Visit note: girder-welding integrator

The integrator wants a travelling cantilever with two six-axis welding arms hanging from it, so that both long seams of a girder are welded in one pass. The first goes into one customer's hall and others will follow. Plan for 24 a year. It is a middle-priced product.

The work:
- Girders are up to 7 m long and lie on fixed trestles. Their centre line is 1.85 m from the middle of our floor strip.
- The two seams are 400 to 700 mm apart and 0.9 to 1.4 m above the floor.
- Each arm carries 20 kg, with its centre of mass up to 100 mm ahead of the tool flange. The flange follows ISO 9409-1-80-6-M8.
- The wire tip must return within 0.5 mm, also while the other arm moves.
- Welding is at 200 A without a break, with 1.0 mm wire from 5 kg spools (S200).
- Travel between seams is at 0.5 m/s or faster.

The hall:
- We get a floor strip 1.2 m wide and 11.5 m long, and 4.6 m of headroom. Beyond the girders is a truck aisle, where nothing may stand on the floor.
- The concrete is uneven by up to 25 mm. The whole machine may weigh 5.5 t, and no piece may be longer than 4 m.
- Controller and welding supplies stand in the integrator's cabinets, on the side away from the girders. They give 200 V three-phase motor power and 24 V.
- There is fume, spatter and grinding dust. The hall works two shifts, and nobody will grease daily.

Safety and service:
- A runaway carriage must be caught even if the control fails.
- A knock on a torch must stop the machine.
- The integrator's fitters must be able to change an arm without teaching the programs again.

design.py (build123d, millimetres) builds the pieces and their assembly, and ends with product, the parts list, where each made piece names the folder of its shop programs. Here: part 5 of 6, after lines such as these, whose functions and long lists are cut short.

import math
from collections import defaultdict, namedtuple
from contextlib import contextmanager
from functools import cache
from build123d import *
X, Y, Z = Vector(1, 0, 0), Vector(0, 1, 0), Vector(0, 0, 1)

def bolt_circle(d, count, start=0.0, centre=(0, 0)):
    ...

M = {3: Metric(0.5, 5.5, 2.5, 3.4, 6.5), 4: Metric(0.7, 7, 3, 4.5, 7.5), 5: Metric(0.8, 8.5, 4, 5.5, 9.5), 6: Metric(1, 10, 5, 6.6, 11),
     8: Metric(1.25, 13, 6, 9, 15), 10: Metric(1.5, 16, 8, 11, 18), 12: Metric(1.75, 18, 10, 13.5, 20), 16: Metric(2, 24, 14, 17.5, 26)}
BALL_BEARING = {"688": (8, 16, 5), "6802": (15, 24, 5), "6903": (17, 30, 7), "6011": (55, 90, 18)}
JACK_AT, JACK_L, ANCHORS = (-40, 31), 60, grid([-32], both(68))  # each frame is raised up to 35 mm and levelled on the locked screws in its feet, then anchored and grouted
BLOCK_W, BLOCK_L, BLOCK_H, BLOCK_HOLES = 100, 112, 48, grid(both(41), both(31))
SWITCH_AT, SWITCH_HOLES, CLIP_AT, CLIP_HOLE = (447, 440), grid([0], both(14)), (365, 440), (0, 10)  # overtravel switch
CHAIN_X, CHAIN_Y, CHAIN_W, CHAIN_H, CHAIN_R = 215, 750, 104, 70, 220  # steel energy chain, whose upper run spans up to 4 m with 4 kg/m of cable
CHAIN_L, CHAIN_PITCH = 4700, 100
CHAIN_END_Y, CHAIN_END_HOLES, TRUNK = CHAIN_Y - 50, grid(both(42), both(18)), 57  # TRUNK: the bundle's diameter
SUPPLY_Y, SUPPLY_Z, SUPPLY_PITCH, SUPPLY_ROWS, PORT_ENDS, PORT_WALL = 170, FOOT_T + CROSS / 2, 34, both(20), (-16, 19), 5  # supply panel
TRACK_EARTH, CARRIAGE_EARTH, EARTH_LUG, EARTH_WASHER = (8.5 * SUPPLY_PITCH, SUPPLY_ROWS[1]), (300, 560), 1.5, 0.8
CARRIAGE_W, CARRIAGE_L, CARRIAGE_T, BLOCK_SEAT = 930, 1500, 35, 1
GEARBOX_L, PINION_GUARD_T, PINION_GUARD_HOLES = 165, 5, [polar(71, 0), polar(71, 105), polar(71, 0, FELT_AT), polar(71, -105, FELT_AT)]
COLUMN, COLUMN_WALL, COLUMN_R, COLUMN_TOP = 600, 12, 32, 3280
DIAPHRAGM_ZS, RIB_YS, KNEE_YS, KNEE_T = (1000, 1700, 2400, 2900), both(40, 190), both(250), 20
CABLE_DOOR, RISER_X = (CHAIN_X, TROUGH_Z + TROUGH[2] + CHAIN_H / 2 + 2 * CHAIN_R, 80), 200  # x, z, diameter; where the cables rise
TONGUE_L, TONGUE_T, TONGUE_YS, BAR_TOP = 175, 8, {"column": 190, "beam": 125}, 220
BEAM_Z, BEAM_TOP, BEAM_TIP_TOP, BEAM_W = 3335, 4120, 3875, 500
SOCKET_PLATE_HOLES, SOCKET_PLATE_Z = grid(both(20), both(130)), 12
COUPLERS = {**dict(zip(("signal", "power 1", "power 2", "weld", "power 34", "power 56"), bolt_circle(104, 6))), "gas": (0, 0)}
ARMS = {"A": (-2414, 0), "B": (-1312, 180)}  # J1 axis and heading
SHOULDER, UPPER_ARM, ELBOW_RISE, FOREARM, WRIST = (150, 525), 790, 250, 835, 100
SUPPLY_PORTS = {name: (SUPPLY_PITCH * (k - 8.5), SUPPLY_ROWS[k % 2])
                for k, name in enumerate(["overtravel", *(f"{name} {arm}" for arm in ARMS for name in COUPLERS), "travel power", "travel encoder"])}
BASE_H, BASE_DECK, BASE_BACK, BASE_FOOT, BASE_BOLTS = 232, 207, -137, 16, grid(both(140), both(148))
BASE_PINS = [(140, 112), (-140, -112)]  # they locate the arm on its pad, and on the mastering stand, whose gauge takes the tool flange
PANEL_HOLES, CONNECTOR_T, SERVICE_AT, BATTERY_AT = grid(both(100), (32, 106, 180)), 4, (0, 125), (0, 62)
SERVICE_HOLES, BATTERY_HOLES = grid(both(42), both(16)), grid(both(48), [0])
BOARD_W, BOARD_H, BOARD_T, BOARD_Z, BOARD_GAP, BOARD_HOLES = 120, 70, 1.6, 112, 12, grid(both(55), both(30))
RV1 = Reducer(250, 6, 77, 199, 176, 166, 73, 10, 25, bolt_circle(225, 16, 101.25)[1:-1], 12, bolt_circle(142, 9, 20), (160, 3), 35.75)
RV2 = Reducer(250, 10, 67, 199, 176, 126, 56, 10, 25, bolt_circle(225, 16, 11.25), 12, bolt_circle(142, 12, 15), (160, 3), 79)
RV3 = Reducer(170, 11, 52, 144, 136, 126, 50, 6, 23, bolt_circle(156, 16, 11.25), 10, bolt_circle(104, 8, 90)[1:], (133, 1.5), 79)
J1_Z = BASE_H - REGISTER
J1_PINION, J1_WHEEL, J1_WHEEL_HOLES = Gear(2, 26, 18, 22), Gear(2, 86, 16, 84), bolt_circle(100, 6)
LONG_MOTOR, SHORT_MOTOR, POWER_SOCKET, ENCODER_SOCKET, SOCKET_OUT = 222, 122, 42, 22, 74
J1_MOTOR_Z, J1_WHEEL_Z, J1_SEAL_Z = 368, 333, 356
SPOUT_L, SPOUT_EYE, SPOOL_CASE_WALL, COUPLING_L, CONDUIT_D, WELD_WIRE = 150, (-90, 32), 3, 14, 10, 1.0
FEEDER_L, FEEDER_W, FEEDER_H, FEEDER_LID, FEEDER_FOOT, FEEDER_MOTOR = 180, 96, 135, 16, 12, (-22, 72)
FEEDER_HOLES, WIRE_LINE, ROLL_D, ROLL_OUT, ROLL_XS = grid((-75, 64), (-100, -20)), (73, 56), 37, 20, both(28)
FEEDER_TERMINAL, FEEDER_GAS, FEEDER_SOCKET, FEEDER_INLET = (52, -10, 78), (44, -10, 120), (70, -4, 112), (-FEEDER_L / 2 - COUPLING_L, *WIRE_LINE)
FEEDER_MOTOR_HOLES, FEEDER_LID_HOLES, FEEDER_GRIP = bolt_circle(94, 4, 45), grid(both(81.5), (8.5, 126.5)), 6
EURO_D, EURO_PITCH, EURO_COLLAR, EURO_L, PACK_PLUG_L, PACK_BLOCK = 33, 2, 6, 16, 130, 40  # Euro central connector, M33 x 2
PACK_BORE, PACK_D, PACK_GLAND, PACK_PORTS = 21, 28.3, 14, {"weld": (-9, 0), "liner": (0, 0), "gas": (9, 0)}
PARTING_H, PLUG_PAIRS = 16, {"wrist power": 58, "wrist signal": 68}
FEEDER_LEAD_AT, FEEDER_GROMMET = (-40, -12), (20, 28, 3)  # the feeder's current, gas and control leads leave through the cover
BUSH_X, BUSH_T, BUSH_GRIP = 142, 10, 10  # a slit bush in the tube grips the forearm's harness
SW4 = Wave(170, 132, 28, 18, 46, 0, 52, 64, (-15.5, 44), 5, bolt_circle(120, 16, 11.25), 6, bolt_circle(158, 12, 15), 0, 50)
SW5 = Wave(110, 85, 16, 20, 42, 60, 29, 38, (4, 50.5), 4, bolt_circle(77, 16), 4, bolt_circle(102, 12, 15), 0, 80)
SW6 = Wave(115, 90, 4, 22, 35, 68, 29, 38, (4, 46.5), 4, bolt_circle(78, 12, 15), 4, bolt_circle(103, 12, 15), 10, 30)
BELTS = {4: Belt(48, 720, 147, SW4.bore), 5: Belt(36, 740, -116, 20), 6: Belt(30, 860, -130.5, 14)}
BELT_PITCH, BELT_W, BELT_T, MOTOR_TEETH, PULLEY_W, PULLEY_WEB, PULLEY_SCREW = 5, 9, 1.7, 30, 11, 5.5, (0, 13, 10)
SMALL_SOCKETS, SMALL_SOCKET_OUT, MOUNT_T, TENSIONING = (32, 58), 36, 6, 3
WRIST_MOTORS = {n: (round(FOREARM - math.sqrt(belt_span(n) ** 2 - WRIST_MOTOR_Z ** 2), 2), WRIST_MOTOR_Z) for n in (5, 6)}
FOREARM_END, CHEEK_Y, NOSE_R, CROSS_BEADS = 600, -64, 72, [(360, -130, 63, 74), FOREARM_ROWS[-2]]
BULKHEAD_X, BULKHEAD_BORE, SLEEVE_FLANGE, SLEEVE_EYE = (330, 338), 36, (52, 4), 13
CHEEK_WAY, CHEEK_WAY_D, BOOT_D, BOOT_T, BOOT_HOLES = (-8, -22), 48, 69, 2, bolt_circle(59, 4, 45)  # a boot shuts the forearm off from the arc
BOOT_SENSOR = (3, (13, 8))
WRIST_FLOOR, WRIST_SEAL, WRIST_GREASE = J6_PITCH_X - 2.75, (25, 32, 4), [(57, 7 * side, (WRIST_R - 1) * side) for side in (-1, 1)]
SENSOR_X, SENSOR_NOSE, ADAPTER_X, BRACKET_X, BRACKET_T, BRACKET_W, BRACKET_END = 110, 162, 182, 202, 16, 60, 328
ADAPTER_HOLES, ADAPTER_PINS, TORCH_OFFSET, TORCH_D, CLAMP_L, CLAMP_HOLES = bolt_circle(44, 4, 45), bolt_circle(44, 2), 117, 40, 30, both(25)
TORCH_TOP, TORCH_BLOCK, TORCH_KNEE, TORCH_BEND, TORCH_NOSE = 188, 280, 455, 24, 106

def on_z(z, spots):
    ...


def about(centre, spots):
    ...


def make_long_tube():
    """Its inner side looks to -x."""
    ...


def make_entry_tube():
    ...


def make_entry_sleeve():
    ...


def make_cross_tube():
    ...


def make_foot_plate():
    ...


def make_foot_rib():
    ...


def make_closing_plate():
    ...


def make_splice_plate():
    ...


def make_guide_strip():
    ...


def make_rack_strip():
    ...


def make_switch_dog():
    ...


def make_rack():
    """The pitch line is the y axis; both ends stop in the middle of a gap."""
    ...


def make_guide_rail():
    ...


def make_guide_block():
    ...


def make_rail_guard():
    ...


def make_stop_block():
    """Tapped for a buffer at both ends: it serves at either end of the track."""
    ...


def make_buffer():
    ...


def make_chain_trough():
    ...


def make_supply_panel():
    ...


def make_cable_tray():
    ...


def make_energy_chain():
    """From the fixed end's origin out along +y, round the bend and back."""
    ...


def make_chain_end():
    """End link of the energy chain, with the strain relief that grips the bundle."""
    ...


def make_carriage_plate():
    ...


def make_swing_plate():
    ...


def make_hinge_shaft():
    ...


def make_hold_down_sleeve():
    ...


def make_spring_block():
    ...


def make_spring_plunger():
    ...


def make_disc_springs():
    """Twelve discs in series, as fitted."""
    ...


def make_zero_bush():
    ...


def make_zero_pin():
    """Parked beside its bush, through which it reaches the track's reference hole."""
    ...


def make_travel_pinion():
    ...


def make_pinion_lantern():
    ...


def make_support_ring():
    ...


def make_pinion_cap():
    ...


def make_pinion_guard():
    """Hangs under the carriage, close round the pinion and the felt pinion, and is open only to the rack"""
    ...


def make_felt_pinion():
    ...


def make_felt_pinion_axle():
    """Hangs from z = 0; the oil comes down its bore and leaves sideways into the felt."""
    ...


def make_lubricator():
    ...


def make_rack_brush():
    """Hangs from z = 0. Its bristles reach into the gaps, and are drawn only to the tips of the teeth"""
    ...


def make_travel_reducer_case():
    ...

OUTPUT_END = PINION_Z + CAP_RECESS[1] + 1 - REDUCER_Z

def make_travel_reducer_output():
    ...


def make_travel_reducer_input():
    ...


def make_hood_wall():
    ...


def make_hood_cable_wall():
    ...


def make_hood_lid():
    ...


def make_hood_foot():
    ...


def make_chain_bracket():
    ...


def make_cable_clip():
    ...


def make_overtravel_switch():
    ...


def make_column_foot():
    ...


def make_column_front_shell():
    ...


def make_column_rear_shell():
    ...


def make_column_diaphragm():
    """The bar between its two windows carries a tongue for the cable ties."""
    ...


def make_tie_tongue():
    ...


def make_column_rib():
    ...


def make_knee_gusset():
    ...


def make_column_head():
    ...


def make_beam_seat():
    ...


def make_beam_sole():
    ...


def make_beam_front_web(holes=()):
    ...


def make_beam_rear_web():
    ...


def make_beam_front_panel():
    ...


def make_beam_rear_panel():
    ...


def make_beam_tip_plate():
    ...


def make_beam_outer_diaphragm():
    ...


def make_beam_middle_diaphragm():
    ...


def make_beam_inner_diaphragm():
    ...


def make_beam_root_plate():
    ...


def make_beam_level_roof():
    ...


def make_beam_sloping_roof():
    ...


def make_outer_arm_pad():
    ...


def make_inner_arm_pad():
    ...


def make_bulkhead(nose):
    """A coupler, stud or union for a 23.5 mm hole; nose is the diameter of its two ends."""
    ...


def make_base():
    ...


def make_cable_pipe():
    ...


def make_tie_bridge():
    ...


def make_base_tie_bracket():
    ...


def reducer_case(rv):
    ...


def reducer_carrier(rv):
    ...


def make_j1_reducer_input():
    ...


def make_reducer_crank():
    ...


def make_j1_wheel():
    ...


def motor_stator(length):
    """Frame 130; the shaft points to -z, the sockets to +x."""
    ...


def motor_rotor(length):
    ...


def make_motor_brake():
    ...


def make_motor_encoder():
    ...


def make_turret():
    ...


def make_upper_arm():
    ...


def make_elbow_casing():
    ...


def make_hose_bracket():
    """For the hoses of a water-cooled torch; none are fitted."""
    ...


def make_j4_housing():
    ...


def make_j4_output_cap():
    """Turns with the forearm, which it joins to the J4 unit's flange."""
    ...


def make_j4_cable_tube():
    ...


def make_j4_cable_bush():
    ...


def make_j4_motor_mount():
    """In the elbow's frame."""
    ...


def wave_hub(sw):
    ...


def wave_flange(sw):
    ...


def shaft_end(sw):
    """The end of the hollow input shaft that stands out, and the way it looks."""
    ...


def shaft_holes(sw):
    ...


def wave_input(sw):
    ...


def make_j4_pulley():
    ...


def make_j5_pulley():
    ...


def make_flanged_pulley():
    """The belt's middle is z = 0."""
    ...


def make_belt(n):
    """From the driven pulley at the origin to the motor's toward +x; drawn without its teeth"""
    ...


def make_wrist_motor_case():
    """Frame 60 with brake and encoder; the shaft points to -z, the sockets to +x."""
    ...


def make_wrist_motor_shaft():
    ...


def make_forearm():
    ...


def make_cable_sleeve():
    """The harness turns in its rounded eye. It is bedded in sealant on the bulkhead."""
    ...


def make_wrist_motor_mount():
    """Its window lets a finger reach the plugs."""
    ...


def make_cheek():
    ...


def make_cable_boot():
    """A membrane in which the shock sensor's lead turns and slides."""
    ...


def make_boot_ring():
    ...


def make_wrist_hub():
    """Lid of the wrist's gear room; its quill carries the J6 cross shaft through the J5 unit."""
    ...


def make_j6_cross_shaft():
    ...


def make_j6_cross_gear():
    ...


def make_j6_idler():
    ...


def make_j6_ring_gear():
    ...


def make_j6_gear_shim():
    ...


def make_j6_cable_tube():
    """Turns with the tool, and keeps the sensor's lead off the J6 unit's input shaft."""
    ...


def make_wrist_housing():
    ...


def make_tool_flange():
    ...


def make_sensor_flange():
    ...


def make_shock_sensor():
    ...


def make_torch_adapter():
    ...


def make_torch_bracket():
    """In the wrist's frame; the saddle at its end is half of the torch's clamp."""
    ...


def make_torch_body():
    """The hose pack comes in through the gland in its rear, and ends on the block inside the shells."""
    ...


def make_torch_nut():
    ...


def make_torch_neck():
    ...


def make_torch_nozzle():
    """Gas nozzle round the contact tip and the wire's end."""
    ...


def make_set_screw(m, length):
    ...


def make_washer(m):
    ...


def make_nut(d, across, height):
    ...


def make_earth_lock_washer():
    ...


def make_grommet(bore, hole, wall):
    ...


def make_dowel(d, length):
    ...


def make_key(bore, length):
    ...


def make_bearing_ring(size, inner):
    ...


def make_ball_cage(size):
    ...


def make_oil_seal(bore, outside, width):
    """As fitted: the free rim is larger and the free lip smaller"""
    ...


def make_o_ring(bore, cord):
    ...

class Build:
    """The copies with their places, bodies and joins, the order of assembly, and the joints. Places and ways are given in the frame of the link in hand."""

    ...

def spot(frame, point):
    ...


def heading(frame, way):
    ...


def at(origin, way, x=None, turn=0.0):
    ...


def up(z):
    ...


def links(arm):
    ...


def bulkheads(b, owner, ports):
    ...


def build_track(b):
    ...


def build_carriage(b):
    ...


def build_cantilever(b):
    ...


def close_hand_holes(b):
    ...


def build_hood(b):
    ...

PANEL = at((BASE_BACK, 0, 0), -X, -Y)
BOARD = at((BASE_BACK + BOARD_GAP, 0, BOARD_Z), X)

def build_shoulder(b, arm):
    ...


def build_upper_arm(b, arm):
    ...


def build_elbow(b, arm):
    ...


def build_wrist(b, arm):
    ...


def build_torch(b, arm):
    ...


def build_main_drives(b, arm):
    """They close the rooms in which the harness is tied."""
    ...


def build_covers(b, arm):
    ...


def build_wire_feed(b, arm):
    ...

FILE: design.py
def build_connector_plates(b, arm):
    b.on("carriage", links(arm).base * up(SOCKET_PLATE_Z - PORT_WALL))
    with b.aside(f"socket plate {arm}", -Z, 60):
        b.put("Socket plate")
        bulkheads(b, arm, COUPLERS)
    b.screws(5, 12, on_z(0, SOCKET_PLATE_HOLES), -Z)
    b.on("carriage", links(arm).base * PANEL)
    with b.aside(f"connector plate {arm}", Z, 60):
        b.put("Connector plate")
        for piece, centre, holes in (("Service socket", SERVICE_AT, SERVICE_HOLES), ("Battery box", BATTERY_AT, BATTERY_HOLES)):
            b.put(piece, Pos(*centre, CONNECTOR_T), Z)
            b.screws(4, 10, on_z(CONNECTOR_T + 5, about(centre, holes)), Z)
        posts = about((0, BOARD_Z), BOARD_HOLES)
        b.put("Board spacer", [at(p, -Z) for p in on_z(0, posts)], -Z, 10)
        b.put("Encoder board", PANEL.inverse() * BOARD, -Z)
        b.screws(3, 8, on_z(-BOARD_GAP - BOARD_T, posts), -Z)
    b.screws(5, 10, on_z(CONNECTOR_T, PANEL_HOLES), Z)


# ================================================================ wiring
# The controller and the two welding supplies stand in cabinets of their own, with their breakers, fuses and gas valves; their cables end at the supply panel in the track.
#   200 V three-phase  two six-axis amplifiers and the travel amplifier: travel, J1, J2 9 A (27 A peak), J3 4 A, J4 to J6 2.5 A; a power cable each, but one for J3 and J4, and one for J5 and J6
#   24 V, 8 A          brake outputs of the amplifiers, 0.5 A each, in the power cables; the brakes close without current
#   24 V, 0.15 A       encoder board of each arm, through the signal cable and a fuse; its step-down converter gives the six encoders 5 V, 0.5 A
#   screens            a screened twisted pair carries each encoder's data; every drain wire has a pin at both ends, and the board bonds them to the base through its spacers
#   6 V                battery box on the base: keeps the encoders' count through the encoder board
#   42 V, 1.7 A        wire feeder, from its welding supply through the signal cable and the encoder board
#   up to 32 V, 230 A  welding current (300 A at 60 %), by a cable of 150 mm2 to each arm, by four silicone leads of 100 A in one ferrule through J1 to J3 to the feeder,
#                      on by the hose pack, and back by the clamp on the work; shield gas by hose
#   stop circuit       both channels of the overtravel switch and the break contact of each shock sensor go to the safety board, in series with the
#                      stop buttons of cabinet and pendant and the gate of the cell's fence; it drops the amplifiers' contactors, the brakes and both arcs

MOTOR_AMPS = {1: 9, 2: 9, 3: 4, 4: 2.5, 5: 2.5, 6: 2.5}
PHASE_WIRE = {9: "AWG16", 4: "AWG20", 2.5: "AWG22"}
WELD_AMPS, FEEDER_AMPS, GAS_HOSE = 230, 1.7, ("PU gas hose", 6)
TOOL_WIRES = {"sensor": ("AWG24", 0.01, ("SHOCK1", "SHOCK2")), "feeder": ("AWG22", FEEDER_AMPS, ("FEED+", "FEED-"))}
SIGNALS = [*((f"SD{n}{side}", 0.02) for n in MOTOR_AMPS for side in "+-"), ("24V_IN", 0.15), ("GND", 0.15), *((net, amps) for _, amps, nets in TOOL_WIRES.values() for net in nets), ("SCREEN", 0)]
WRIST_PLUGS = {"wrist power": "Micro-Fit 2x6", "wrist signal": "Micro-Fit 2x7"}
WRIST_PINS = {5: 0, 6: 6, "sensor": 12}  # how many of their pins come before each unit's
BOARD_REFS = {"controller": "J7", "battery": "J8", "sensor": "J9", "feeder": "J10"}


def encoder_nets(n):
    return ["+5V", "GND", f"SD{n}+", f"SD{n}-", "VBAT", "SCREEN"]


def encoder_cores(n):
    return list(zip(encoder_nets(n), ("red", "black", "green", "yellow", "orange", "grey"), (0.08, 0.08, 0.02, 0.02, 0.001, 0)))


def coupler_pins(name):
    """J1 and J2 each have a six-pole power insert; the smaller motors share twelve poles in pairs."""
    return len(SIGNALS) if name == "signal" else 6 * len(name.split()[-1])


def motor_cores(axis, amps):
    """Net, colour and current of the six pins of a motor's plug, in the order of the M23 power insert 5 + PE, whose third contact leads and is bonded to the shell."""
    return [(f"U{axis}", "brown", amps), (f"V{axis}", "black", amps), ("PE", "green-yellow", 0), (f"BRAKE{axis}", "white", 0.5), (f"BRAKE{axis}_0V", "blue", 0.5), (f"W{axis}", "grey", amps)]

class Harness:
    """Places and ways are given in the frame of the copy that an end or hold sits on."""

    def __init__(self, b, name, after):
        self.b, self.ends, self.holds, self.runs, self.wires, self.cables = b, {}, {}, [], [], []
        b.harnesses.append({"name": name, "after": after, "ends": self.ends, "holds": self.holds, "runs": self.runs, "wires": self.wires, "cables": self.cables})

    def end(self, name, copy, by, point, out, **more):
        frame = self.b.place(copy)
        self.ends[name] = {"on": copy, "by": by, "at": spot(frame, point), **{k: heading(frame, v) if isinstance(v, Vector) else v for k, v in {"out": out, **more}.items()}}

    def hold(self, name, kind, copy, point, along):
        self.breakout(name, self.b.place(copy), point, along, **{kind: copy})

    def breakout(self, name, frame, point, along, **more):
        self.holds[name] = {**more, "at": spot(frame, point), "along": heading(frame, along)}

    def run(self, *via, **more):
        self.runs.append({"via": list(via), **more})

    def cable(self, kind, d, start, end, cores=(), skip=(0, 0)):
        """cores: net, colour, amps, in the order of the pins; skip: how many pins come before them at each end."""
        listed = {"cores": [[net, str(pin + skip[0]), str(pin + skip[1]), colour, amps] for pin, (net, colour, amps) in enumerate(cores, 1)]} if cores else {}
        self.cables.append({"kind": kind, "d": d, "from": start, "to": end, **listed})

    def motor_wires(self, n, start, end, skip):
        for pin, (net, colour, load) in enumerate(motor_cores(n, MOTOR_AMPS[n]), 1):
            self.wires.append([net, f"{start}.{pin + skip[0]}", f"{end}.{pin + skip[1]}", f"{'AWG24' if 'BRAKE' in net else PHASE_WIRE[MOTOR_AMPS[n]]} PTFE 600 V {colour}", load])

    def encoder_cable(self, n, start, end, skip=(0, 0)):
        self.cable("5x0.14 screened robot cable with drain wire", 3.8, start, end, encoder_cores(n), skip)

    def tool_wires(self, name, start, end, skip):
        size, amps, nets = TOOL_WIRES[name]
        self.wires += [[net, f"{start}.{pin + skip[0]}", f"{end}.{pin + skip[1]}", f"{size} PTFE {colour}", amps] for pin, net, colour in zip((1, 2), nets, ("red", "black"))]

    def weld_leads(self, start, end, count, mm2):
        self.wires += [["WELD", f"{start}.1", f"{end}.1", f"{mm2} mm2 silicone black", WELD_AMPS / count]] * count

    def parting(self, side, other):
        """The ends behind the J4 rear cover: side is 1 for the forearm's."""
        for name, y in PLUG_PAIRS.items():
            self.end(name, self.b.last("J4 cable tube"), WRIST_PLUGS[name], (y, 0, -PARTING_H), Y * side, row=Z, mates=f"{other}.{name}")

    def port(self, name, copy, side, pins=12, **more):
        """One side of a bulkhead piece: side is 1 for that of its nut."""
        mouth = (0, 0, PORT_ENDS[side > 0])
        if "stud" in copy:
            self.end(name, copy, "screw", mouth, Z * side, amps=400, mm2=150, **more)
        elif "union" in copy:
            self.end(name, copy, "fitting", mouth, Z * side, **more)
        else:
            self.end(name, copy, f"M23 {pins}", mouth, Z * side, row=X, keyed="coded insert", **more)

    def large_motor(self, name, copy, leaving=(None, None), **more):
        length = SHORT_MOTOR if copy.startswith("Short") else LONG_MOTOR
        for kind, by, z, way in zip(("power", "encoder"), ("M23 6", "M12 8"), (POWER_SOCKET, length - ENCODER_SOCKET), leaving):
            self.end(f"{name} {kind}", copy, by, (SOCKET_OUT, 0, z), X, **({"exit": way, "row": X.cross(way)} if way else {"row": Z}), **more)

    def small_motor(self, name, copy, **more):
        for kind, by, z in zip(("power", "encoder"), ("Mini-Fit 2x3", "Micro-Fit 2x3"), SMALL_SOCKETS):
            self.end(f"{name} {kind}", copy, by, (SMALL_SOCKET_OUT, 0, z), X, row=Y, keyed="numbered sleeve", **more)


def link_points(arm):
    """For each link, a function that takes places in its frame."""
    return (lambda *points, frame=frame: [spot(frame, p) for p in points] for frame in links(arm))


def arm_motors(b, arm):
    return {n: next(drive["by"][0] for drive in b.drives if drive["joint"] == f"J{n} {arm}") for n in MOTOR_AMPS}


def wire_arm(b, arm):
    frames, marks, board, motors = links(arm), b.marks, b.last("Encoder board"), arm_motors(b, arm)
    base, upper, elbow, _, _ = link_points(arm)
    h = Harness(b, f"Arm {arm}", f"@bare arm {arm}")

    for name in list(COUPLERS)[1:]:
        h.port(name, marks[arm, name], 1, coupler_pins(name))
        if "power" in name:
            h.run(name, 130, "base", cover="sleeve")
    h.run("weld", 184, *base((-40, 4, 78), (10, 4, 108)), "base")
    h.run("gas", 190, *base((22, -14, 70), (48, -22, 115)), "base")
    h.parting(-1, f"Forearm {arm}")
    for n in MOTOR_AMPS:
        h.ends[f"board {n}"] = {"board": board, "ref": f"J{n}", "keyed": "numbered sleeve"}
        if n <= 3:
            h.large_motor(f"J{n}", motors[n], {1: (-Y, -Z), 2: (-Z, -Z), 3: (None, None)}[n], after=marks["motors"], fitted_in_place=n < 3)
        coupler = next(name for name in COUPLERS if str(n) in name)
        power, encoder = WRIST_PLUGS if n in WRIST_PINS else (f"J{n} power", f"J{n} encoder")
        h.motor_wires(n, coupler, power, (6 * coupler.split()[1].index(str(n)), WRIST_PINS.get(n, 0)))
        h.encoder_cable(n, f"board {n}", encoder, (0, WRIST_PINS.get(n, 0)))
    h.small_motor("J4", motors[4])
    feeder, mounted = b.last("Wire feeder"), f"@wire feeder {arm}"
    h.end("feeder weld", feeder, "screw", FEEDER_TERMINAL, -Y, amps=400, mm2=70, after=mounted, fitted_in_place=True)
    h.end("feeder gas", feeder, "fitting", FEEDER_GAS, -Y, after=mounted)
    h.end("feeder", feeder, "M12 4", FEEDER_SOCKET, -Y, row=X, after=mounted, fitted_in_place=True)
    for name, end in zip(TOOL_WIRES, ("wrist signal", "feeder")):
        h.ends[f"board {name}"] = {"board": board, "ref": BOARD_REFS[name]}
        h.tool_wires(name, f"board {name}", end, (0, WRIST_PINS.get(name, 0)))
    h.weld_leads("weld", "feeder weld", 4, 16)
    h.cable(*GAS_HOSE, "gas", "feeder gas")

    h.hold("base", "tie", b.last("Base tie bracket"), (65, 0, 48), Z)
    for name, d in (("turret", 27), ("arm", 24), ("elbow", 24)):
        h.hold(name, "tie", marks[name], (47, 0, 22 + d / 2), X)
    h.hold("grommet", "by", b.last("Grommet"), (0, 0, -5), Z)
    h.breakout("board", frames.base, (-48, 0, 126), -X)
    h.breakout("shoulder motors", frames.base, (78, 42, 408), Y)
    h.breakout("elbow motors", frames.elbow, (118, 14, 72), Y)
    h.breakout("neck", frames.elbow, (115, -12, 150), Z)

    h.run("base", 70, "board", cover="braid")
    for name in (*MOTOR_AMPS, "sensor", "feeder"):
        h.run("board", 75 if name in MOTOR_AMPS else 90, f"board {name}")
    h.run("base", 510, *base((0, 0, 300), (-4, -4, 400), (-45, -15, 470), (-20, -30, 535)), "turret", cover="braid")
    h.run("turret", 185, *base((104, -22, 495), (90, -34, 440), (76, -26, 417)), "grommet", cover="sleeve")
    h.run("grommet", 40, "shoulder motors", cover="sleeve")
    h.run("shoulder motors", 245, *base((80, 150, 408), (70, 215, 410)), "J1 power", cover="sleeve")
    h.run("shoulder motors", 295, *base((76, 140, 430), (40, 200, 470)), "J1 encoder")
    h.run("shoulder motors", 100, *base((110, 50, 400)), "J2 power", cover="sleeve")
    h.run("shoulder motors", 240, *base((105, 130, 420)), "J2 encoder")
    h.run("turret", 585, *base((135, -55, 525), (150, -120, 525)), *upper((30, -196, 0), (250, -204, 30)), "arm", cover="braid")
    h.run("arm", 598, *upper((600, -200, 34), (750, -196, 14)), *elbow((4, -130, -6), (34, -60, 14)), "elbow", cover="braid")
    h.run("elbow", 100, *elbow((112, -36, 82)), "elbow motors", cover="braid")
    h.run("elbow motors", 210, *elbow((116, 44, 40), (124, 72, 22), (166, 112, 12), (170, 138, 2)), "J3 power", cover="sleeve")
    h.run("elbow motors", 265, *elbow((110, 44, 40), (112, 72, 24), (135, 150, 34), (150, 190, 10)), "J3 encoder")
    h.run("elbow motors", 65, *elbow((108, 30, 62)), "J4 power", cover="sleeve")
    h.run("elbow motors", 105, *elbow((98, 36, 74), (78, 20, 66)), "J4 encoder")
    h.run("elbow", 115, *elbow((108, -34, 90)), "neck", cover="braid")
    h.hold("rear cover", "by", b.last("Feeder lead grommet"), (0, 0, -FEEDER_GROMMET[2] / 2), Z)
    h.run("neck", 115, *elbow((120, -22, 205)), "rear cover", cover="braid")
    for name, length in (("feeder weld", 120), ("feeder gas", 125), ("feeder", 85)):
        h.run("rear cover", length, name, **{} if "gas" in name else {"cover": "sleeve"})
    for name, length in zip(WRIST_PLUGS, (125, 135)):
        h.run("neck", length, *elbow((122, 22, 192)), name, cover="sleeve")

    h = Harness(b, f"Signal link {arm}", marks[arm, "signal"])
    h.port("signal", marks[arm, "signal"], 1, len(SIGNALS))
    h.ends["board"] = {"board": board, "ref": BOARD_REFS["controller"]}
    h.cable("9x2x0.14 screened twisted-pair cable with drain wire", 6.5, "signal", "board", [(net, "white 0.34 mm2" if amps > 1 else "white", amps) for net, amps in SIGNALS])
    h.run("signal", 215, *base((44, 20, 112), (0, 48, 122), (-55, 20, 98)), "board")

    h = Harness(b, f"Battery lead {arm}", board)
    h.end("box", b.last("Battery box"), "lead", (0, -18, 0), -Z, row=X, pitch=2)
    h.ends["board"] = {"board": board, "ref": BOARD_REFS["battery"]}
    h.wires += [["BAT", "box.1", "board.1", "AWG24 red", 0.01], ["GND", "box.2", "board.2", "AWG24 black", 0.01]]
    h.run("box", 90, *base((-108, 16, 58)), "board")


def wire_forearm(b, arm):
    _, _, elbow, forearm, wrist = link_points(arm)
    frames, motors = links(arm), arm_motors(b, arm)
    h = Harness(b, f"Forearm {arm}", b.marks["forearm screwed"])
    h.parting(1, f"Arm {arm}")
    for n in WRIST_MOTORS:
        h.small_motor(f"J{n}", motors[n], after=f"@bare arm {arm}")
        h.motor_wires(n, "wrist power", f"J{n} power", (WRIST_PINS[n], 0))
        h.encoder_cable(n, "wrist signal", f"J{n} encoder", (WRIST_PINS[n], 0))
    h.end("sensor", b.last("Shock sensor"), "Micro-Fit 2x1", (0, 0, -3), -Z, row=Y, fitted_in_place=True)
    h.tool_wires("sensor", "wrist signal", "sensor", (WRIST_PINS["sensor"], 0))
    h.breakout("mouth", frames.elbow, (132, 0, ELBOW_RISE), X)
    h.hold("bush", "by", b.last("J4 cable bush"), (0, 0, BUSH_T / 2), Z)
    h.hold("forearm", "tie", b.marks["forearm"], (47, 0, 27.5), X)
    for name, length, y in (("wrist power", 130, 28), ("wrist signal", 135, 34)):
        h.ends[name]["fitted_in_place"] = True
        h.run(name, length, *elbow((108, y, ELBOW_RISE + 48)), "mouth", cover="sleeve")
    h.run("mouth", 15, "bush", cover="grey braid")
    h.run("bush", 425, *forearm((BULKHEAD_X[0], 0, 0), (440, -12, -40)), "forearm", cover="grey braid")
    for n, power, encoder in ((5, 140, 135), (6, 205, 200)):
        x = WRIST_MOTORS[n][0]
        h.run("forearm", power, *forearm((582, -20, -36), (x + 18, -66, -54)), f"J{n} power", cover="sleeve")
        h.run("forearm", encoder, *forearm((586, -12, -38), (x + 22, -38, -56)), f"J{n} encoder")
    h.run("forearm", 416, *forearm((FOREARM_END - 1, *about(CHEEK_WAY, [BOOT_SENSOR[1]])[0]), (780, 5, -14)), *wrist((10, 0, 0), (45, 0, 0)), "sensor", cover="sleeve")


def wire_torch(b, arm):
    """Conduit and hose pack are wearing parts: both lie outside the arm, and come off at their couplings."""
    _, _, elbow, forearm, wrist = link_points(arm)
    feeder = b.last("Wire feeder")
    h = Harness(b, f"Wire conduit {arm}", f"@wire feeder {arm}")
    h.end("spool", b.last("Conduit coupling"), "fitting", (0, 0, COUPLING_L), Z)
    h.end("feeder", feeder, "fitting", FEEDER_INLET, -X)
    h.cable("black PE wire conduit hose with steel liner", CONDUIT_D, "spool", "feeder")
    h.run("spool", 1130, *elbow((60, -300, 70), (-170, -240, 200), (-300, -50, 210), (-240, 105, 200)), "feeder")

    # Two power strands, the liner's hose and the gas hose lie loose in a corrugated hose, so each takes the twist by itself, over the whole length
    h = Harness(b, f"Torch cable {arm}", b.marks["saddle screwed"])
    for name, copy, block, gland in (("plug", b.last("Hose pack plug"), PACK_BLOCK, PACK_PLUG_L - PACK_GLAND / 2), ("torch", b.last("Torch body"), TORCH_BLOCK, TORCH_TOP + PACK_GLAND / 2)):
        out = Z * math.copysign(1, gland - block)
        h.hold(name, "by", copy, (0, 0, gland), out)
        for kind, port in PACK_PORTS.items():
            h.end(f"{name} {kind}", copy, "screw" if kind == "weld" else "fitting", (*port, block), out, fitted_in_place=True, **{"amps": 350, "mm2": 50} if kind == "weld" else {})
            h.run(f"{name} {kind}", abs(gland - block) + 0.5, name)
    h.hold("wrist", "by", b.last("Hose saddle"), (0, 0, 0), Z)
    h.weld_leads("plug weld", "torch weld", 2, 25)
    h.cable("wire guide hose with exchangeable spiral steel liner", 7, "plug liner", "torch liner")
    h.cable(*GAS_HOSE, "plug gas", "torch gas")
    h.run("plug", 1150, *forearm((450, 130, -150), (660, 115, -310), (800, 105, -220)), "wrist",
          1050, *wrist((118, 142, -5), (180, 230, -25), (70, 350, -55), (-30, 170, -90), (36, 50, -112)), "torch", cover=f"conduit {PACK_BORE}")


def wire_gantry(b):
    marks, world, open_track = b.marks, Location(), b.last("Rack")
    h = Harness(b, "Gantry", "Energy chain-1")
    h.hold("fixed end", "by", "Chain end-1", (0, 0, CHAIN_H / 2), Y)
    h.hold("moving end", "by", "Chain end-2", (0, 0, CHAIN_H / 2), Y)
    h.breakout("panel", world, (CHAIN_X, 480, SUPPLY_Z), -Y)
    h.breakout("deck", world, (CHAIN_X, 540, CABLE_DOOR[1]), -Y)
    h.hold("hood", "tie", marks["deck"], (47, 0, 28), X)
    h.hold("switch lead", "by", "Cable clip-1", (0, 0, 5), X)
    for k, name in enumerate(("column foot", "column head", "inner", "middle", "outer"), 1):
        h.hold(name, "tie", f"Tie tongue-{k}", (TONGUE_L - 18, 0, TONGUE_T + (20 if name == "outer" else TRUNK / 2)), X)
    h.run("panel", 245, "fixed end", cover="braid")
    h.run("fixed end", CHAIN_L, "moving end", chain=True)
    h.run("moving end", 160, "deck", cover="braid")
    h.run("deck", 920, [CHAIN_X, COLUMN / 2, CABLE_DOOR[1]], [RISER_X, 190, 680], "column foot", cover="braid")
    h.run("column foot", 1410, [RISER_X + 12, 120, DIAPHRAGM_ZS[1]], "column head", 1235, [RISER_X + 5, 160, DIAPHRAGM_ZS[3]], [150, 110, BEAM_Z], [0, 115, 3560], "inner", 640, "middle", cover="braid")
    h.run("middle", 970, "outer", cover="braid")

    for arm, last, length, tails in (("A", "outer", 555, (230, 270, 325, 360, 300, 245, 315)), ("B", "middle", 405, (330, 300, 245, 280, 270, 325, 315))):
        h.breakout(f"arm {arm}", world, (ARMS[arm][0] + 190, 50, 3540), -X)
        h.run(last, length, f"arm {arm}", cover="braid")
        for name, tail in zip(COUPLERS, tails):
            start, end, pins = f"supply {name} {arm}", f"{name} {arm}", coupler_pins(name)
            h.port(start, marks["supply", end], 1, pins, after=open_track)
            h.port(end, marks[arm, name], -1, pins)
            h.run(f"arm {arm}", tail, end)
            if name == "signal":
                h.cable("19x0.25 screened twisted-pair chain cable", 11, start, end, [(f"{net} {arm}", "white 1.0 mm2" if amps >= 0.5 else "white", amps) for net, amps in SIGNALS])
            elif name == "weld":
                h.wires.append([f"WELD {arm}", f"{start}.1", f"{end}.1", "150 mm2 silicone black", WELD_AMPS])
            elif name == "gas":
                h.cable(*GAS_HOSE, start, end)
            else:
                section, d = (2.5, 11) if pins == 6 else (1.0, 12)
                h.cable(f"{pins}x{section} screened chain cable 600 V", d, start, end, [core for n in name.split()[1] for core in motor_cores(n + arm, MOTOR_AMPS[int(n)])])

    h.large_motor("travel", "Travel motor stator-1", (-Z, -Z))
    h.end("overtravel", "Overtravel switch-1", "lead", (-8, 0, -CARRIAGE_T - 5), -X)
    for name in ("travel power", "travel encoder", "overtravel"):
        h.port(f"supply {name}", marks["supply", name], 1, 6, after=open_track)
    for name, tail in zip(SUPPLY_PORTS, (250, 240, 240, 240, 310, 260, 280, 355, 330, 350, 400, 450, 440, 475, 540, 545, 580)):
        h.run(f"supply {name}", tail, "panel")
    h.end("track earth", marks["track earth"], "ring M8", (0, 0, -EARTH_LUG), -X, row=Z, after=open_track)
    h.end("carriage earth", marks["carriage earth"], "ring M8", (0, 0, -EARTH_LUG), -Y, row=Z)
    h.run("track earth", 620, [-244, 215, 75], [-225, 300, 70], "panel")
    h.run("deck", 365, "carriage earth")
    h.run("deck", 470, [190, 440, 470], [150, 520, 310], "hood", cover="braid")
    h.run("hood", 370, [-110, 520, 300], "travel power")
    h.run("hood", 505, [-100, 530, 330], [-130, 500, 520], "travel encoder")
    h.run("deck", 435, [230, SWITCH_AT[1], 450], [300, SWITCH_AT[1], 280], "switch lead", 75, "overtravel")
    h.cable("6x2.5 screened chain cable 600 V", 11, "supply travel power", "travel power", motor_cores(7, MOTOR_AMPS[1]))
    h.cable("5x0.25 screened chain cable with drain wire", 5.5, "supply travel encoder", "travel encoder", encoder_cores(7))
    h.cable("4x0.25 chain cable", 4.6, "supply overtravel", "overtravel", [("+24V", "brown", 0.05), ("STOP1", "white", 0.01), ("0V", "blue", 0.05), ("STOP2", "black", 0.01)])
    h.wires.append(["PE", "track earth.1", "carriage earth.1", "10 mm2 flex green-yellow", 0])


def parents_first(items, own, parent):
    by_name = {item[own]: item for item in items}
    depth = lambda item: 1 + depth(by_name[item[parent]]) if item[parent] in by_name else 0
    return sorted(items, key=depth)


def build_arm(b, arm):
    b.on("carriage", links(arm).base)
    b.dowels(10, 24, on_z(-14, BASE_PINS), Z, {"A": "Outer arm pad-1", "B": "Inner arm pad-1"}[arm])
    b.on("carriage", Location())
    with b.aside(f"arm {arm}", -Z, 100):
        with b.beforehand(f"bare arm {arm}"):
            for stage in (build_shoulder, build_upper_arm, build_elbow, build_wrist, build_torch):
                stage(b, arm)
        for stage in (build_main_drives, build_covers, build_wire_feed, build_connector_plates):
            stage(b, arm)
    b.on("carriage", links(arm).base)
    b.screws_from_sides(16, 40, on_z(BASE_FOOT, BASE_BOLTS), Z, (Y, -Y))
    wire_arm(b, arm)
    wire_forearm(b, arm)
    wire_torch(b, arm)


def build():
    b = Build()
    for stage in (build_track, build_carriage, build_cantilever, build_hood):
        stage(b)
    for arm in ARMS:
        build_arm(b, arm)
    wire_gantry(b)
    close_hand_holes(b)
    b.order = b.prepared + b.order
    b.joints, b.couples = parents_first(b.joints, "moves", "on"), parents_first(b.couples, "follows", "drive")
    return b


# ================================================================ materials, finishes and bought parts

S235, DC01, C45, CRMO, MNCR, IRON = "mild steel S235", "steel DC01", "steel C45", "alloy steel 42CrMo4", "case-hardening steel 16MnCr5", "cast iron"
A356, AL6061, AL5052, PA12, FELT = "aluminium A356", "aluminium 6061-T6", "aluminium 5052-H32", "PA12", "felt"
SPRING_STEEL, EPDM, SILICONE = "spring steel", "rubber EPDM", "silicone"
YELLOW, GREY, DARK, TEAL, GREEN = "#c2bc00 paint", "#8a8a8a paint", "#3c3c3c paint", "#005a5a paint", "#3f8f42 paint"
SILVER, BLACK, BLACKENED = "#a8a8a8 paint", "black paint", "blackened steel"
MADE = {
    (S235, TEAL): "Long tube, Entry tube, Entry sleeve, Cross tube, Foot plate, Foot rib, Closing plate, Splice plate, Guide strip, Rack strip, Switch dog, Supply panel",
    (S235, GREY): "Column foot, Column front shell, Column rear shell, Column diaphragm, Column rib, Tie tongue, Knee gusset, Column head, Beam seat, Beam sole, Beam front web, Beam rear web, Beam front panel, Beam rear panel, "
                  "Beam tip plate, Beam outer diaphragm, Beam middle diaphragm, Beam inner diaphragm, Beam root plate, Beam level roof, Beam sloping roof, "
                  "Outer arm pad, Inner arm pad, Stop block, Chain bracket, Spring block, Spool holder plate, Spool support plate",
    (S235, "#505050 paint"): "Carriage plate",
    (DC01, TEAL): "Chain trough, Cable tray",
    (DC01, GREY): "Manhole cover, Hand hole cover",
    (DC01, DARK): "Rail guard",
    (S235, DARK): "Connector plate",
    (DC01, GREEN): "Hood wall, Hood cable wall, Hood lid",
    (S235, GREEN): "Hood foot",
    (DC01, "zinc steel"): "Socket plate, Tie bridge, Base tie bracket, Boot ring",
    (SPRING_STEEL, "steel"): "Spool brake spring, J6 gear shim",
    (S235, BLACK): "Hose bracket",
    (S235, BLACKENED): "Swing plate, Pinion lantern",
    (C45, "steel"): "Rack",
    (C45, BLACKENED): "Pinion cap, Hold-down sleeve, Spring plunger",
    (CRMO, BLACKENED): "Hinge shaft, Zero bush, Zero pin, Wrist hub, Tool flange",
    (MNCR, BLACKENED): "Travel pinion, J1 wheel, J1 pinion, Motor pinion, Crank wheel, J6 cross gear, J6 idler",
    (CRMO, "steel"): "J2 input shaft, J3 input shaft, J6 ring gear, J6 cross shaft",
    (IRON, DARK): "Base",
    (IRON, YELLOW): "Turret",
    (A356, YELLOW): "Upper arm, Elbow casing, J4 housing, Forearm, Cheek, Wrist housing",
    (AL6061, YELLOW): "J2 lid, Gear case, J4 output cap, Elbow lid",
    (AL5052, YELLOW): "J4 rear cover, Cheek hatch, Feeder plate",
    (AL6061, "aluminium"): "Cable pipe, Feeder spacer, Hose saddle, Hose saddle cap, J4 cable tube, J6 cable tube, J4 motor mount, Wrist motor mount, J4 pulley, J5 pulley, Spool spindle, Spool brake cup, Sensor flange, Torch bracket",
    (AL6061, "#7070b0 paint"): "Torch adapter",
    (AL6061, BLACK): "Torch clamp",
    (PA12, YELLOW): "Plug cover, Harness door, Motor cover, Wrist cover, Hub cap",
    (PA12, "#343434 plastic"): "Spool case",
    (PA12, "black plastic"): "Pinion guard",
    (PA12, "#a8b0b8 plastic"): "Cable sleeve",
    (EPDM, "black rubber"): "J4 cable bush",
    (SILICONE, "black rubber"): "Cable boot",
    (FELT, "felt"): "Spool brake felt",
    ("FR4", "green plastic"): "Encoder board",
}


def folder(name):
    return name.lower().replace(" ", "_").replace("-", "_")


def threads(m, spots, start, end, male=False):
    return [{"male": male, "d": m, "pitch": M[m].pitch if m in M else 1, "from": [u, v, start], "to": [u, v, end]} for u, v in spots]


def bought():
    table, centre = {}, [(0, 0)]

    def buy(name, *parts):
        """parts: piece, material, finish, grams, threads."""
        for piece, material, finish, grams, *tapped in parts:
            table[piece] = {"bought": name, "material": material, "finish": finish, "grams": grams, **({"threads": tapped[0]} if tapped else {})}

    buy("linear guide size 35, rail with flanged ball blocks, scrapers and oil reservoirs for 10000 km", ("Guide rail", "steel", "steel", 20700), ("Guide block", "steel", GREEN, 1560, threads(10, BLOCK_HOLES, BLOCK_H, BLOCK_H - 16)))
    buy("hydraulic safety shock absorber 45 mm, stroke 50, 1300 J, with M16 stud", ("Buffer", "steel", BLACKENED, 1300, threads(16, centre, 0, -14, True)))
    buy("support ring DIN 988 S 55x68x3", ("Support ring", "spring steel", "steel", 29))
    buy("disc spring stack DIN 2093 A20, 12 in series, preload 1.5 kN", ("Disc springs", "spring steel", BLACKENED, 24))
    buy("felt lubricating pinion, module 3, on a hollow axle with M10 stud", ("Felt pinion", FELT, "felt", 60), ("Felt pinion axle", "steel", "steel", 130, threads(10, centre, 0, 14, True)))
    buy("automatic single-point lubricator, 60 cm3 of gear oil, with M10 extension", ("Lubricator", "PA6", "white plastic", 190, threads(10, centre, 0, -12, True)))
    buy("strip brush with brass bristles in an angle holder", ("Rack brush", "brass", "brass", 45))
    buy("inductive safety switch 24 V, range 5 mm, two channels, with lead", ("Overtravel switch", "PBT", "yellow plastic", 70))
    buy("two-stage planetary reducer, frame 120, ratio 25", ("Travel reducer case", "steel", BLACK, 5200, threads(8, bolt_circle(145, 4), GEARBOX_L, GEARBOX_L - 20)),
        ("Travel reducer output", "steel", "steel", 3400, threads(12, centre, OUTPUT_END, OUTPUT_END + 28)), ("Travel reducer input", "steel", "steel", 500))
    for size, rating, stator, rotor in (("Travel", "1.6 kW 8 N m 3000 rpm", 6400, 3000), ("Large", "2.5 kW 12 N m 4000 rpm", 6400, 3000), ("Short", "1 kW 4.5 N m 4000 rpm", 3200, 1400)):
        buy(f"AC servo motor 200 V {rating}, frame 130, with shaft seal, 24 V brake and absolute encoder", (f"{size} motor stator", "aluminium", SILVER, stator),
            (f"{size} motor rotor", "steel", "steel", rotor), (f"{size} motor brake", "steel", BLACKENED, 900), (f"{size} motor encoder", "aluminium", GREY, 300))
    for n, rv, torque, case, carrier, (third, grams) in ((1, RV1, 980, 8000, 10000, ("input", 1500)), (2, RV2, 1176, 10300, 7200, ("crank", 100)), (3, RV3, 412, 2300, 3900, ("crank", 100))):
        buy(f"hollow cycloidal reducer {rv.outside} mm, {torque} N m, ratio {rv.ratio}, with {'splined crank, ' * (n > 1)}angular contact bearings, seals and grease plugs",
            (f"J{n} reducer case", "steel", SILVER if n == 1 else BLACK, case), (f"J{n} reducer carrier", "steel", "steel", carrier, threads(rv.carrier_m, rv.carrier_holes, 0, 20)),
            (f"J{n} reducer {third}", "steel", "steel", grams))
    table["J1 reducer input"]["threads"] = threads(5, J1_WHEEL_HOLES, J1_WHEEL_Z - J1_Z, J1_WHEEL_Z - J1_Z - 12)
    for n, sw, size, rated, peak, flange, hub, shaft in ((4, SW4, 40, 96, 281, 1500, 3000, 600), (5, SW5, 25, 82, 178, 950, 950, 220), (6, SW6, 25, 27, 50, 1120, 730, 200)):
        end, way = shaft_end(sw)
        buy(f"sealed hollow strain wave reducer size {size}, bore {sw.bore}, ratio {sw.ratio}, {rated} N m rated, {peak} N m at most, with crossed roller bearing, greased for life",
            (f"J{n} reducer flange", "steel", BLACKENED, flange), (f"J{n} reducer hub", "steel", BLACKENED, hub, threads(sw.hub_m, sw.hub_holes, 0, 10)),
            (f"J{n} reducer input", "steel", "steel", shaft, threads(3, shaft_holes(sw), end, end - 7 * way)))
    buy("AC servo motor 200 V 0.4 kW 1.27 N m 6000 rpm, frame 60, with 24 V brake and absolute encoder", ("Wrist motor case", "aluminium", DARK, 1250), ("Wrist motor shaft", "steel", "steel", 380))
    buy("timing pulley HTD 5M, 30 teeth, flanged, bore 14 with keyway", ("Flanged pulley", "aluminium", "aluminium", 55, [{"male": False, "d": 4, "pitch": M[4].pitch, "from": PULLEY_SCREW, "to": [0, 7, PULLEY_SCREW[2]]}]))
    for n, belt in BELTS.items():
        buy(f"timing belt HTD {belt.length}-5M-9", (f"J{n} belt", "rubber CR", "black rubber", round(0.033 * belt.length)))
    for size, grams in (("688", 4), ("6802", 7), ("6903", 18), ("6011", 385)):
        buy("deep groove ball bearing {} {}x{}x{}, sealed".format(size, *BALL_BEARING[size]),
            *((f"Bearing {size} {part}", "bearing steel", "steel", round(share * grams, 1)) for part, share in (("inner ring", 0.38), ("outer ring", 0.53), ("ball cage", 0.09))))
    for piece, size, grams in (("J1 oil seal", "70x85x8", 25), ("J6 tube seal", "25x32x4", 2)):
        buy(f"radial shaft seal {size} NBR", (piece, "rubber NBR", "black rubber", grams))
    for size, grams in (("5x5x18", 3), ("5x5x14", 3), ("4x4x10", 1)):
        buy(f"parallel key DIN 6885 A {size}", (f"Key {size}", "steel", "steel", grams))
    buy("cable grommet for a 24 mm hole", ("Grommet", "rubber EPDM", "black rubber", 5))
    buy("cable grommet for a 28 mm hole", ("Feeder lead grommet", "rubber EPDM", "black rubber", 5))
    buy("cable grommet for an 80 mm hole", ("Door grommet", "rubber EPDM", "black rubber", 40))
    for piece, name in (("coupler", "coupler M23"), ("stud", "terminal for welding cable, insulated, 400 A"), ("union", "push-in union for 6 mm gas hose")):
        buy(f"bulkhead {name}", (f"Bulkhead {piece}", "brass", "chrome", 70, threads(23, centre, 0, 10, True)))
    buy("steel energy chain 96 x 70, R220, 47 links, self-supporting over 5 m at 10 kg/m, with dividers, end brackets and strain reliefs",
        ("Energy chain", "steel", "zinc steel", 38000), ("Chain end", "steel", "zinc steel", 1300))
    buy("serrated lock washer DIN 6798 A 8.4", ("Earth lock washer", "spring steel", "zinc steel", 1))
    buy("cable clip 4.6 mm", ("Cable clip", "PA6", "black plastic", 1))
    buy("lock nut M23x1", ("Coupler nut", "brass", "chrome", 9, threads(23, centre, 0, 4)))
    buy("heavy-duty socket size 10 with levers and protective cap", ("Service socket", "aluminium", BLACK, 220))
    buy("battery box with four alkaline cells, 6 V, with leads", ("Battery box", "ABS", "#606060 plastic", 140))
    buy("hexagon spacer M3x12, male and female", ("Board spacer", "brass", "brass", 3, threads(3, centre, 0, -CONNECTOR_T, True) + threads(3, centre, BOARD_GAP, BOARD_GAP - 8)))
    buy("plastic spool S200 with 5 kg of welding wire 1.0", ("Wire spool", "ABS", "black plastic", 300), ("Wire coil", "steel", "copper", 5000))
    buy("bulkhead quick coupling M12 for wire conduit, with ceramic inlet", ("Conduit coupling", "brass", "brass", 35, threads(12, centre, 0, -11, True)))
    euro = {"d": EURO_D, "pitch": EURO_PITCH}
    socket = [{"male": True, **euro, "from": [FEEDER_L / 2 + EURO_COLLAR, *WIRE_LINE], "to": [FEEDER_L / 2 + EURO_COLLAR + EURO_L, *WIRE_LINE]}]
    inserts = [{"male": False, "d": m, "pitch": M[m].pitch, "from": [x, mouth, z], "to": [x, floor, z]}
               for m, mouth, floor, spots in ((5, 0, 12, about(FEEDER_MOTOR, FEEDER_MOTOR_HOLES)), (4, FEEDER_W, FEEDER_W - 12, FEEDER_LID_HOLES)) for x, z in spots]
    buy("four-roll robot wire feeder 42 V 70 W, 1 to 22 m/min, rolls 37 mm, insulated, with Euro torch socket, 400 A terminal, gas fitting and conduit coupling",
        ("Wire feeder", "PA6-GF30", "#343434 plastic", 2980, socket + inserts), ("Feeder motor", "steel", SILVER, 2400), ("Feeder lid", "PC", "clear", 120))
    table["Wire feeder"]["inside"] = "steel"
    buy("Euro central plug for MIG hose packs, 350 A, with nut and hose gland",
        ("Hose pack plug", "PA6-GF30", "black plastic", 230, [{"male": False, **euro, "from": [0, 0, 0], "to": [0, 0, EURO_L]}]))
    buy("torch shock sensor with insulated flange, break contact 24 V and socket", ("Shock sensor", "aluminium", BLACK, 1300, threads(5, ADAPTER_HOLES, ADAPTER_X - SENSOR_X, ADAPTER_X - SENSOR_X - 12)))
    buy("air-cooled robot MIG torch, 350 A at 60 %, with 24 degree neck and rear hose gland", ("Torch body", "aluminium", "#a4a4bc paint", 520), ("Torch nut", "PA6", "black plastic", 90), ("Torch neck", "copper", "steel", 170), ("Torch nozzle", "copper", "#4a4a4a paint", 130))
    return table


def pieces(b):
    table = {name: {"folder": folder(name), "material": material, "finish": finish} for (material, finish), names in MADE.items() for name in names.split(", ")}
    table["Forearm"]["inside"] = "aluminium"
    table.update(bought())
    standard = {"Screw": "ISO4762 {}", "Button screw": "ISO7380 {}", "Set screw": "ISO4026 {}", "Washer": "ISO7089 {}", "Dowel": "ISO2338 {}", "Nut": "ISO4032 {}",
                "Thin nut": "ISO4035 {}", "Lock nut": "ISO7040 {}", "O-ring": "ORING {}", "Insert": "INSERT {}x8"}
    for name in b.places:
        if name not in table:
            kind = next(kind for kind in standard if name.startswith(kind))
            table[name] = {"bought": standard[kind].format(name[len(kind):].split()[0]), **({"finish": BLACKENED} if "crew" in kind else {})}
    return table


ON_SEAM, SEAM_END, CLEAR = (-15, 20, 30, 6, 5, -8), (9, 20, 32, -20, -4, 4), (0, 0, 0, 0, 24, 30)
WELD_CYCLE = [(0.7, 250, ON_SEAM), (4.7, -2700, ON_SEAM), (0.8, -3200, SEAM_END), (0.8, -3680, CLEAR)]


def show_step(seconds, travel, angles):
    move = {f"J{n} {arm}": -angle if arm == "B" and n in (1, 4, 6) else angle for arm in ARMS for n, angle in enumerate(angles, 1)}
    return {"move": {"travel": travel, **move}, "seconds": seconds, "steady": True}


if __name__ == "__main__":
    machine = build()

    def copies(name, shape):
        return [place * shape for place in machine.places[name]]

    assembly = Compound(children=[
        *copies("Cross tube", make_cross_tube()),  # Cross tube
        *copies("Long tube", make_long_tube()),  # Long tube
        *copies("Foot plate", make_foot_plate()),  # Foot plate
        *copies("Foot rib", make_foot_rib()),  # Foot rib
        *copies("Rack strip", make_rack_strip()),  # Rack strip
        *copies("Closing plate", make_closing_plate()),  # Closing plate
        *copies("Guide strip", make_guide_strip()),  # Guide strip
        *copies("Switch dog", make_switch_dog()),  # Switch dog
        *copies("Entry tube", make_entry_tube()),  # Entry tube
        *copies("Supply panel", make_supply_panel()),  # Supply panel
        *copies("Cable tray", make_cable_tray()),  # Cable tray
        *copies("Entry sleeve", make_entry_sleeve()),  # Entry sleeve
        *copies("Set screw M16x60", make_set_screw(16, JACK_L)),  # Set screw M16x60
        *copies("Thin nut M16", make_nut(16, 24, 8)),  # Thin nut M16
        *copies("Bulkhead coupler", make_bulkhead(21)),  # Bulkhead coupler
        *copies("Bulkhead stud", make_bulkhead(19)),  # Bulkhead stud
        *copies("Bulkhead union", make_bulkhead(13)),  # Bulkhead union
        *copies("Coupler nut", make_nut(23, 28, 4)),  # Coupler nut
        *copies("Earth lock washer", make_earth_lock_washer()),  # Earth lock washer
        *copies("Nut M8", make_nut(8, 13, 6.8)),  # Nut M8
        *copies("Splice plate", make_splice_plate()),  # Splice plate
        *copies("Dowel 10x24", make_dowel(10, 24)),  # Dowel 10x24
        *copies("Chain trough", make_chain_trough()),  # Chain trough

        *copies("Guide rail", make_guide_rail()),  # Guide rail
        *copies("Rack", make_rack()),  # Rack
        *copies("Guide block", make_guide_block()),  # Guide block
        *copies("Carriage plate", make_carriage_plate()),  # Carriage plate
        *copies("Stop block", make_stop_block()),  # Stop block
        *copies("Dowel 12x50", make_dowel(12, 50)),  # Dowel 12x50
        *copies("Overtravel switch", make_overtravel_switch()),  # Overtravel switch
        *copies("Felt pinion axle", make_felt_pinion_axle()),  # Felt pinion axle
        *copies("Felt pinion", make_felt_pinion()),  # Felt pinion
        *copies("Rack brush", make_rack_brush()),  # Rack brush
        *copies("Pinion guard", make_pinion_guard()),  # Pinion guard
        *copies("Zero bush", make_zero_bush()),  # Zero bush
        *copies("Zero pin", make_zero_pin()),  # Zero pin
        *copies("Swing plate", make_swing_plate()),  # Swing plate
        *copies("Hinge shaft", make_hinge_shaft()),  # Hinge shaft
        *copies("Hold-down sleeve", make_hold_down_sleeve()),  # Hold-down sleeve
        *copies("Disc springs", make_disc_springs()),  # Disc springs
        *copies("Spring plunger", make_spring_plunger()),  # Spring plunger
        *copies("Spring block", make_spring_block()),  # Spring block
        *copies("Thin nut M10", make_nut(10, 16, 5)),  # Thin nut M10
        *copies("Lubricator", make_lubricator()),  # Lubricator
        *copies("Travel reducer case", make_travel_reducer_case()),  # Travel reducer case
        *copies("Travel reducer output", make_travel_reducer_output()),  # Travel reducer output
        *copies("Travel reducer input", make_travel_reducer_input()),  # Travel reducer input
        *copies("Pinion lantern", make_pinion_lantern()),  # Pinion lantern
        *copies("Travel pinion", make_travel_pinion()),  # Travel pinion
        *copies("Support ring", make_support_ring()),  # Support ring
        *copies("Bearing 6011 inner ring", make_bearing_ring("6011", inner=True)),  # Bearing 6011 inner ring
        *copies("Bearing 6011 outer ring", make_bearing_ring("6011", inner=False)),  # Bearing 6011 outer ring
        *copies("Bearing 6011 ball cage", make_ball_cage("6011")),  # Bearing 6011 ball cage
        *copies("Pinion cap", make_pinion_cap()),  # Pinion cap
        *copies("Travel motor stator", motor_stator(LONG_MOTOR)),  # Travel motor stator
        *copies("Travel motor rotor", motor_rotor(LONG_MOTOR)),  # Travel motor rotor
        *copies("Travel motor brake", make_motor_brake()),  # Travel motor brake
        *copies("Travel motor encoder", make_motor_encoder()),  # Travel motor encoder
        *copies("Buffer", make_buffer()),  # Buffer
        *copies("Rail guard", make_rail_guard()),  # Rail guard
        *copies("Column front shell", make_column_front_shell()),  # Column front shell
        *copies("Column diaphragm", make_column_diaphragm()),  # Column diaphragm
        *copies("Tie tongue", make_tie_tongue()),  # Tie tongue
        *copies("Column rear shell", make_column_rear_shell()),  # Column rear shell
        *copies("Column foot", make_column_foot()),  # Column foot
        *copies("Column head", make_column_head()),  # Column head
        *copies("Column rib", make_column_rib()),  # Column rib
        *copies("Knee gusset", make_knee_gusset()),  # Knee gusset
        *copies("Beam sole", make_beam_sole()),  # Beam sole
        *copies("Beam tip plate", make_beam_tip_plate()),  # Beam tip plate
        *copies("Beam outer diaphragm", make_beam_outer_diaphragm()),  # Beam outer diaphragm
        *copies("Beam middle diaphragm", make_beam_middle_diaphragm()),  # Beam middle diaphragm
        *copies("Beam inner diaphragm", make_beam_inner_diaphragm()),  # Beam inner diaphragm
        *copies("Beam root plate", make_beam_root_plate()),  # Beam root plate
        *copies("Beam front web", make_beam_front_web()),  # Beam front web
        *copies("Beam rear web", make_beam_rear_web()),  # Beam rear web
        *copies("Beam front panel", make_beam_front_panel()),  # Beam front panel
        *copies("Beam rear panel", make_beam_rear_panel()),  # Beam rear panel
        *copies("Beam level roof", make_beam_level_roof()),  # Beam level roof
        *copies("Beam sloping roof", make_beam_sloping_roof()),  # Beam sloping roof
        *copies("Beam seat", make_beam_seat()),  # Beam seat
        *copies("Outer arm pad", make_outer_arm_pad()),  # Outer arm pad
        *copies("Inner arm pad", make_inner_arm_pad()),  # Inner arm pad
        *copies("Chain bracket", make_chain_bracket()),  # Chain bracket
        *copies("Tie bridge", make_tie_bridge()),  # Tie bridge
        *copies("Cable clip", make_cable_clip()),  # Cable clip
        *copies("Door grommet", make_grommet(66, CABLE_DOOR[2], COLUMN_WALL)),  # Door grommet
        *copies("Chain end", make_chain_end()),  # Chain end
        *copies("Energy chain", make_energy_chain()),  # Energy chain
        *copies("Hood cable wall", make_hood_cable_wall()),  # Hood cable wall
        *copies("Hood wall", make_hood_wall()),  # Hood wall
        *copies("Hood lid", make_hood_lid()),  # Hood lid
        *copies("Hood foot", make_hood_foot()),  # Hood foot
        *copies("Base", make_base()),  # Base
        *copies("Base tie bracket", make_base_tie_bracket()),  # Base tie bracket
        *copies("Cable pipe", make_cable_pipe()),  # Cable pipe
        *copies("O-ring 160x3", make_o_ring(160, 3)),  # O-ring 160x3
        *copies("Turret", make_turret()),  # Turret
        *copies("Set screw M8x8", make_set_screw(8, 8)),  # Set screw M8x8
        *copies("J1 oil seal", make_oil_seal(70, 85, 8)),  # J1 oil seal
        *copies("O-ring 193x3", make_o_ring(193, 3)),  # O-ring 193x3
        *copies("J1 reducer case", reducer_case(RV1)),  # J1 reducer case
        *copies("J1 reducer carrier", reducer_carrier(RV1)),  # J1 reducer carrier
        *copies("J1 reducer input", make_j1_reducer_input()),  # J1 reducer input
        *copies("J1 wheel", make_j1_wheel()),  # J1 wheel
        *copies("Grommet", make_grommet(9.5, 24, 10)),  # Grommet
        *copies("Upper arm", make_upper_arm()),  # Upper arm
        *copies("J2 reducer case", reducer_case(RV2)),  # J2 reducer case
        *copies("J2 reducer carrier", reducer_carrier(RV2)),  # J2 reducer carrier
        *copies("J2 reducer crank", make_reducer_crank()),  # J2 reducer crank
        *copies("J3 reducer case", reducer_case(RV3)),  # J3 reducer case
        *copies("J3 reducer carrier", reducer_carrier(RV3)),  # J3 reducer carrier
        *copies("J3 reducer crank", make_reducer_crank()),  # J3 reducer crank
        *copies("O-ring 133x1.5", make_o_ring(133, 1.5)),  # O-ring 133x1.5
        *copies("Elbow casing", make_elbow_casing()),  # Elbow casing
        *copies("Hose bracket", make_hose_bracket()),  # Hose bracket
        *copies("Dowel 5x16", make_dowel(5, 16)),  # Dowel 5x16
        *copies("J4 housing", make_j4_housing()),  # J4 housing
        *copies("Forearm", make_forearm()),  # Forearm
        *copies("Cable sleeve", make_cable_sleeve()),  # Cable sleeve
        *copies("J4 output cap", make_j4_output_cap()),  # J4 output cap
        *copies("J4 reducer flange", wave_flange(SW4)),  # J4 reducer flange
        *copies("J4 reducer hub", wave_hub(SW4)),  # J4 reducer hub
        *copies("J4 reducer input", wave_input(SW4)),  # J4 reducer input
        *copies("J4 pulley", make_j4_pulley()),  # J4 pulley
        *copies("J4 motor mount", make_j4_motor_mount()),  # J4 motor mount
        *copies("Wrist motor case", make_wrist_motor_case()),  # Wrist motor case
        *copies("Wrist motor shaft", make_wrist_motor_shaft()),  # Wrist motor shaft
        *copies("Flanged pulley", make_flanged_pulley()),  # Flanged pulley
        *copies("Set screw M4x6", make_set_screw(4, 6)),  # Set screw M4x6
        *copies("Washer M6", make_washer(6)),  # Washer M6
        *copies("J4 belt", make_belt(4)),  # J4 belt
        *copies("J4 cable tube", make_j4_cable_tube()),  # J4 cable tube
        *copies("J4 cable bush", make_j4_cable_bush()),  # J4 cable bush
        *copies("Cheek", make_cheek()),  # Cheek
        *copies("Cable boot", make_cable_boot()),  # Cable boot
        *copies("Boot ring", make_boot_ring()),  # Boot ring
        *copies("J5 reducer flange", wave_flange(SW5)),  # J5 reducer flange
        *copies("J5 reducer hub", wave_hub(SW5)),  # J5 reducer hub
        *copies("J5 reducer input", wave_input(SW5)),  # J5 reducer input
        *copies("Wrist hub", make_wrist_hub()),  # Wrist hub
        *copies("Dowel 3x10", make_dowel(3, 10)),  # Dowel 3x10
        *copies("J6 cross shaft", make_j6_cross_shaft()),  # J6 cross shaft
        *copies("Bearing 6802 inner ring", make_bearing_ring("6802", inner=True)),  # Bearing 6802 inner ring
        *copies("Bearing 6802 outer ring", make_bearing_ring("6802", inner=False)),  # Bearing 6802 outer ring
        *copies("Bearing 6802 ball cage", make_ball_cage("6802")),  # Bearing 6802 ball cage
        *copies("Key 4x4x10", make_key(12, 10)),  # Key 4x4x10
        *copies("J6 cross gear", make_j6_cross_gear()),  # J6 cross gear
        *copies("Bearing 688 inner ring", make_bearing_ring("688", inner=True)),  # Bearing 688 inner ring
        *copies("Bearing 688 outer ring", make_bearing_ring("688", inner=False)),  # Bearing 688 outer ring
        *copies("Bearing 688 ball cage", make_ball_cage("688")),  # Bearing 688 ball cage
        *copies("J6 idler", make_j6_idler()),  # J6 idler
        *copies("Wrist housing", make_wrist_housing()),  # Wrist housing
        *copies("J6 tube seal", make_oil_seal(*WRIST_SEAL)),  # J6 tube seal
        *copies("Set screw M6x8", make_set_screw(6, 8)),  # Set screw M6x8
        *copies("J6 reducer flange", wave_flange(SW6)),  # J6 reducer flange
        *copies("J6 reducer hub", wave_hub(SW6)),  # J6 reducer hub
        *copies("J6 reducer input", wave_input(SW6)),  # J6 reducer input
        *copies("J6 gear shim", make_j6_gear_shim()),  # J6 gear shim
        *copies("J6 ring gear", make_j6_ring_gear()),  # J6 ring gear
        *copies("Tool flange", make_tool_flange()),  # Tool flange
        *copies("J6 cable tube", make_j6_cable_tube()),  # J6 cable tube
        *copies("J5 pulley", make_j5_pulley()),  # J5 pulley
        *copies("Key 5x5x14", make_key(14, 14)),  # Key 5x5x14
        *copies("Wrist motor mount", make_wrist_motor_mount()),  # Wrist motor mount
        *copies("Washer M5", make_washer(5)),  # Washer M5
        *copies("J5 belt", make_belt(5)),  # J5 belt
        *copies("J6 belt", make_belt(6)),  # J6 belt
        *copies("Sensor flange", make_sensor_flange()),  # Sensor flange
        *copies("Dowel 8x24", make_dowel(8, 24)),  # Dowel 8x24
        *copies("Shock sensor", make_shock_sensor()),  # Shock sensor
        *copies("Torch adapter", make_torch_adapter()),  # Torch adapter
        *copies("Dowel 5x35", make_dowel(5, 35)),  # Dowel 5x35
        *copies("Torch bracket", make_torch_bracket()),  # Torch bracket
        *copies("Dowel 4x10", make_dowel(4, 10)),  # Dowel 4x10
        *copies("Torch body", make_torch_body()),  # Torch body
        *copies("Torch nut", make_torch_nut()),  # Torch nut
        *copies("Torch neck", make_torch_neck()),  # Torch neck
        *copies("Torch nozzle", make_torch_nozzle()),  # Torch nozzle
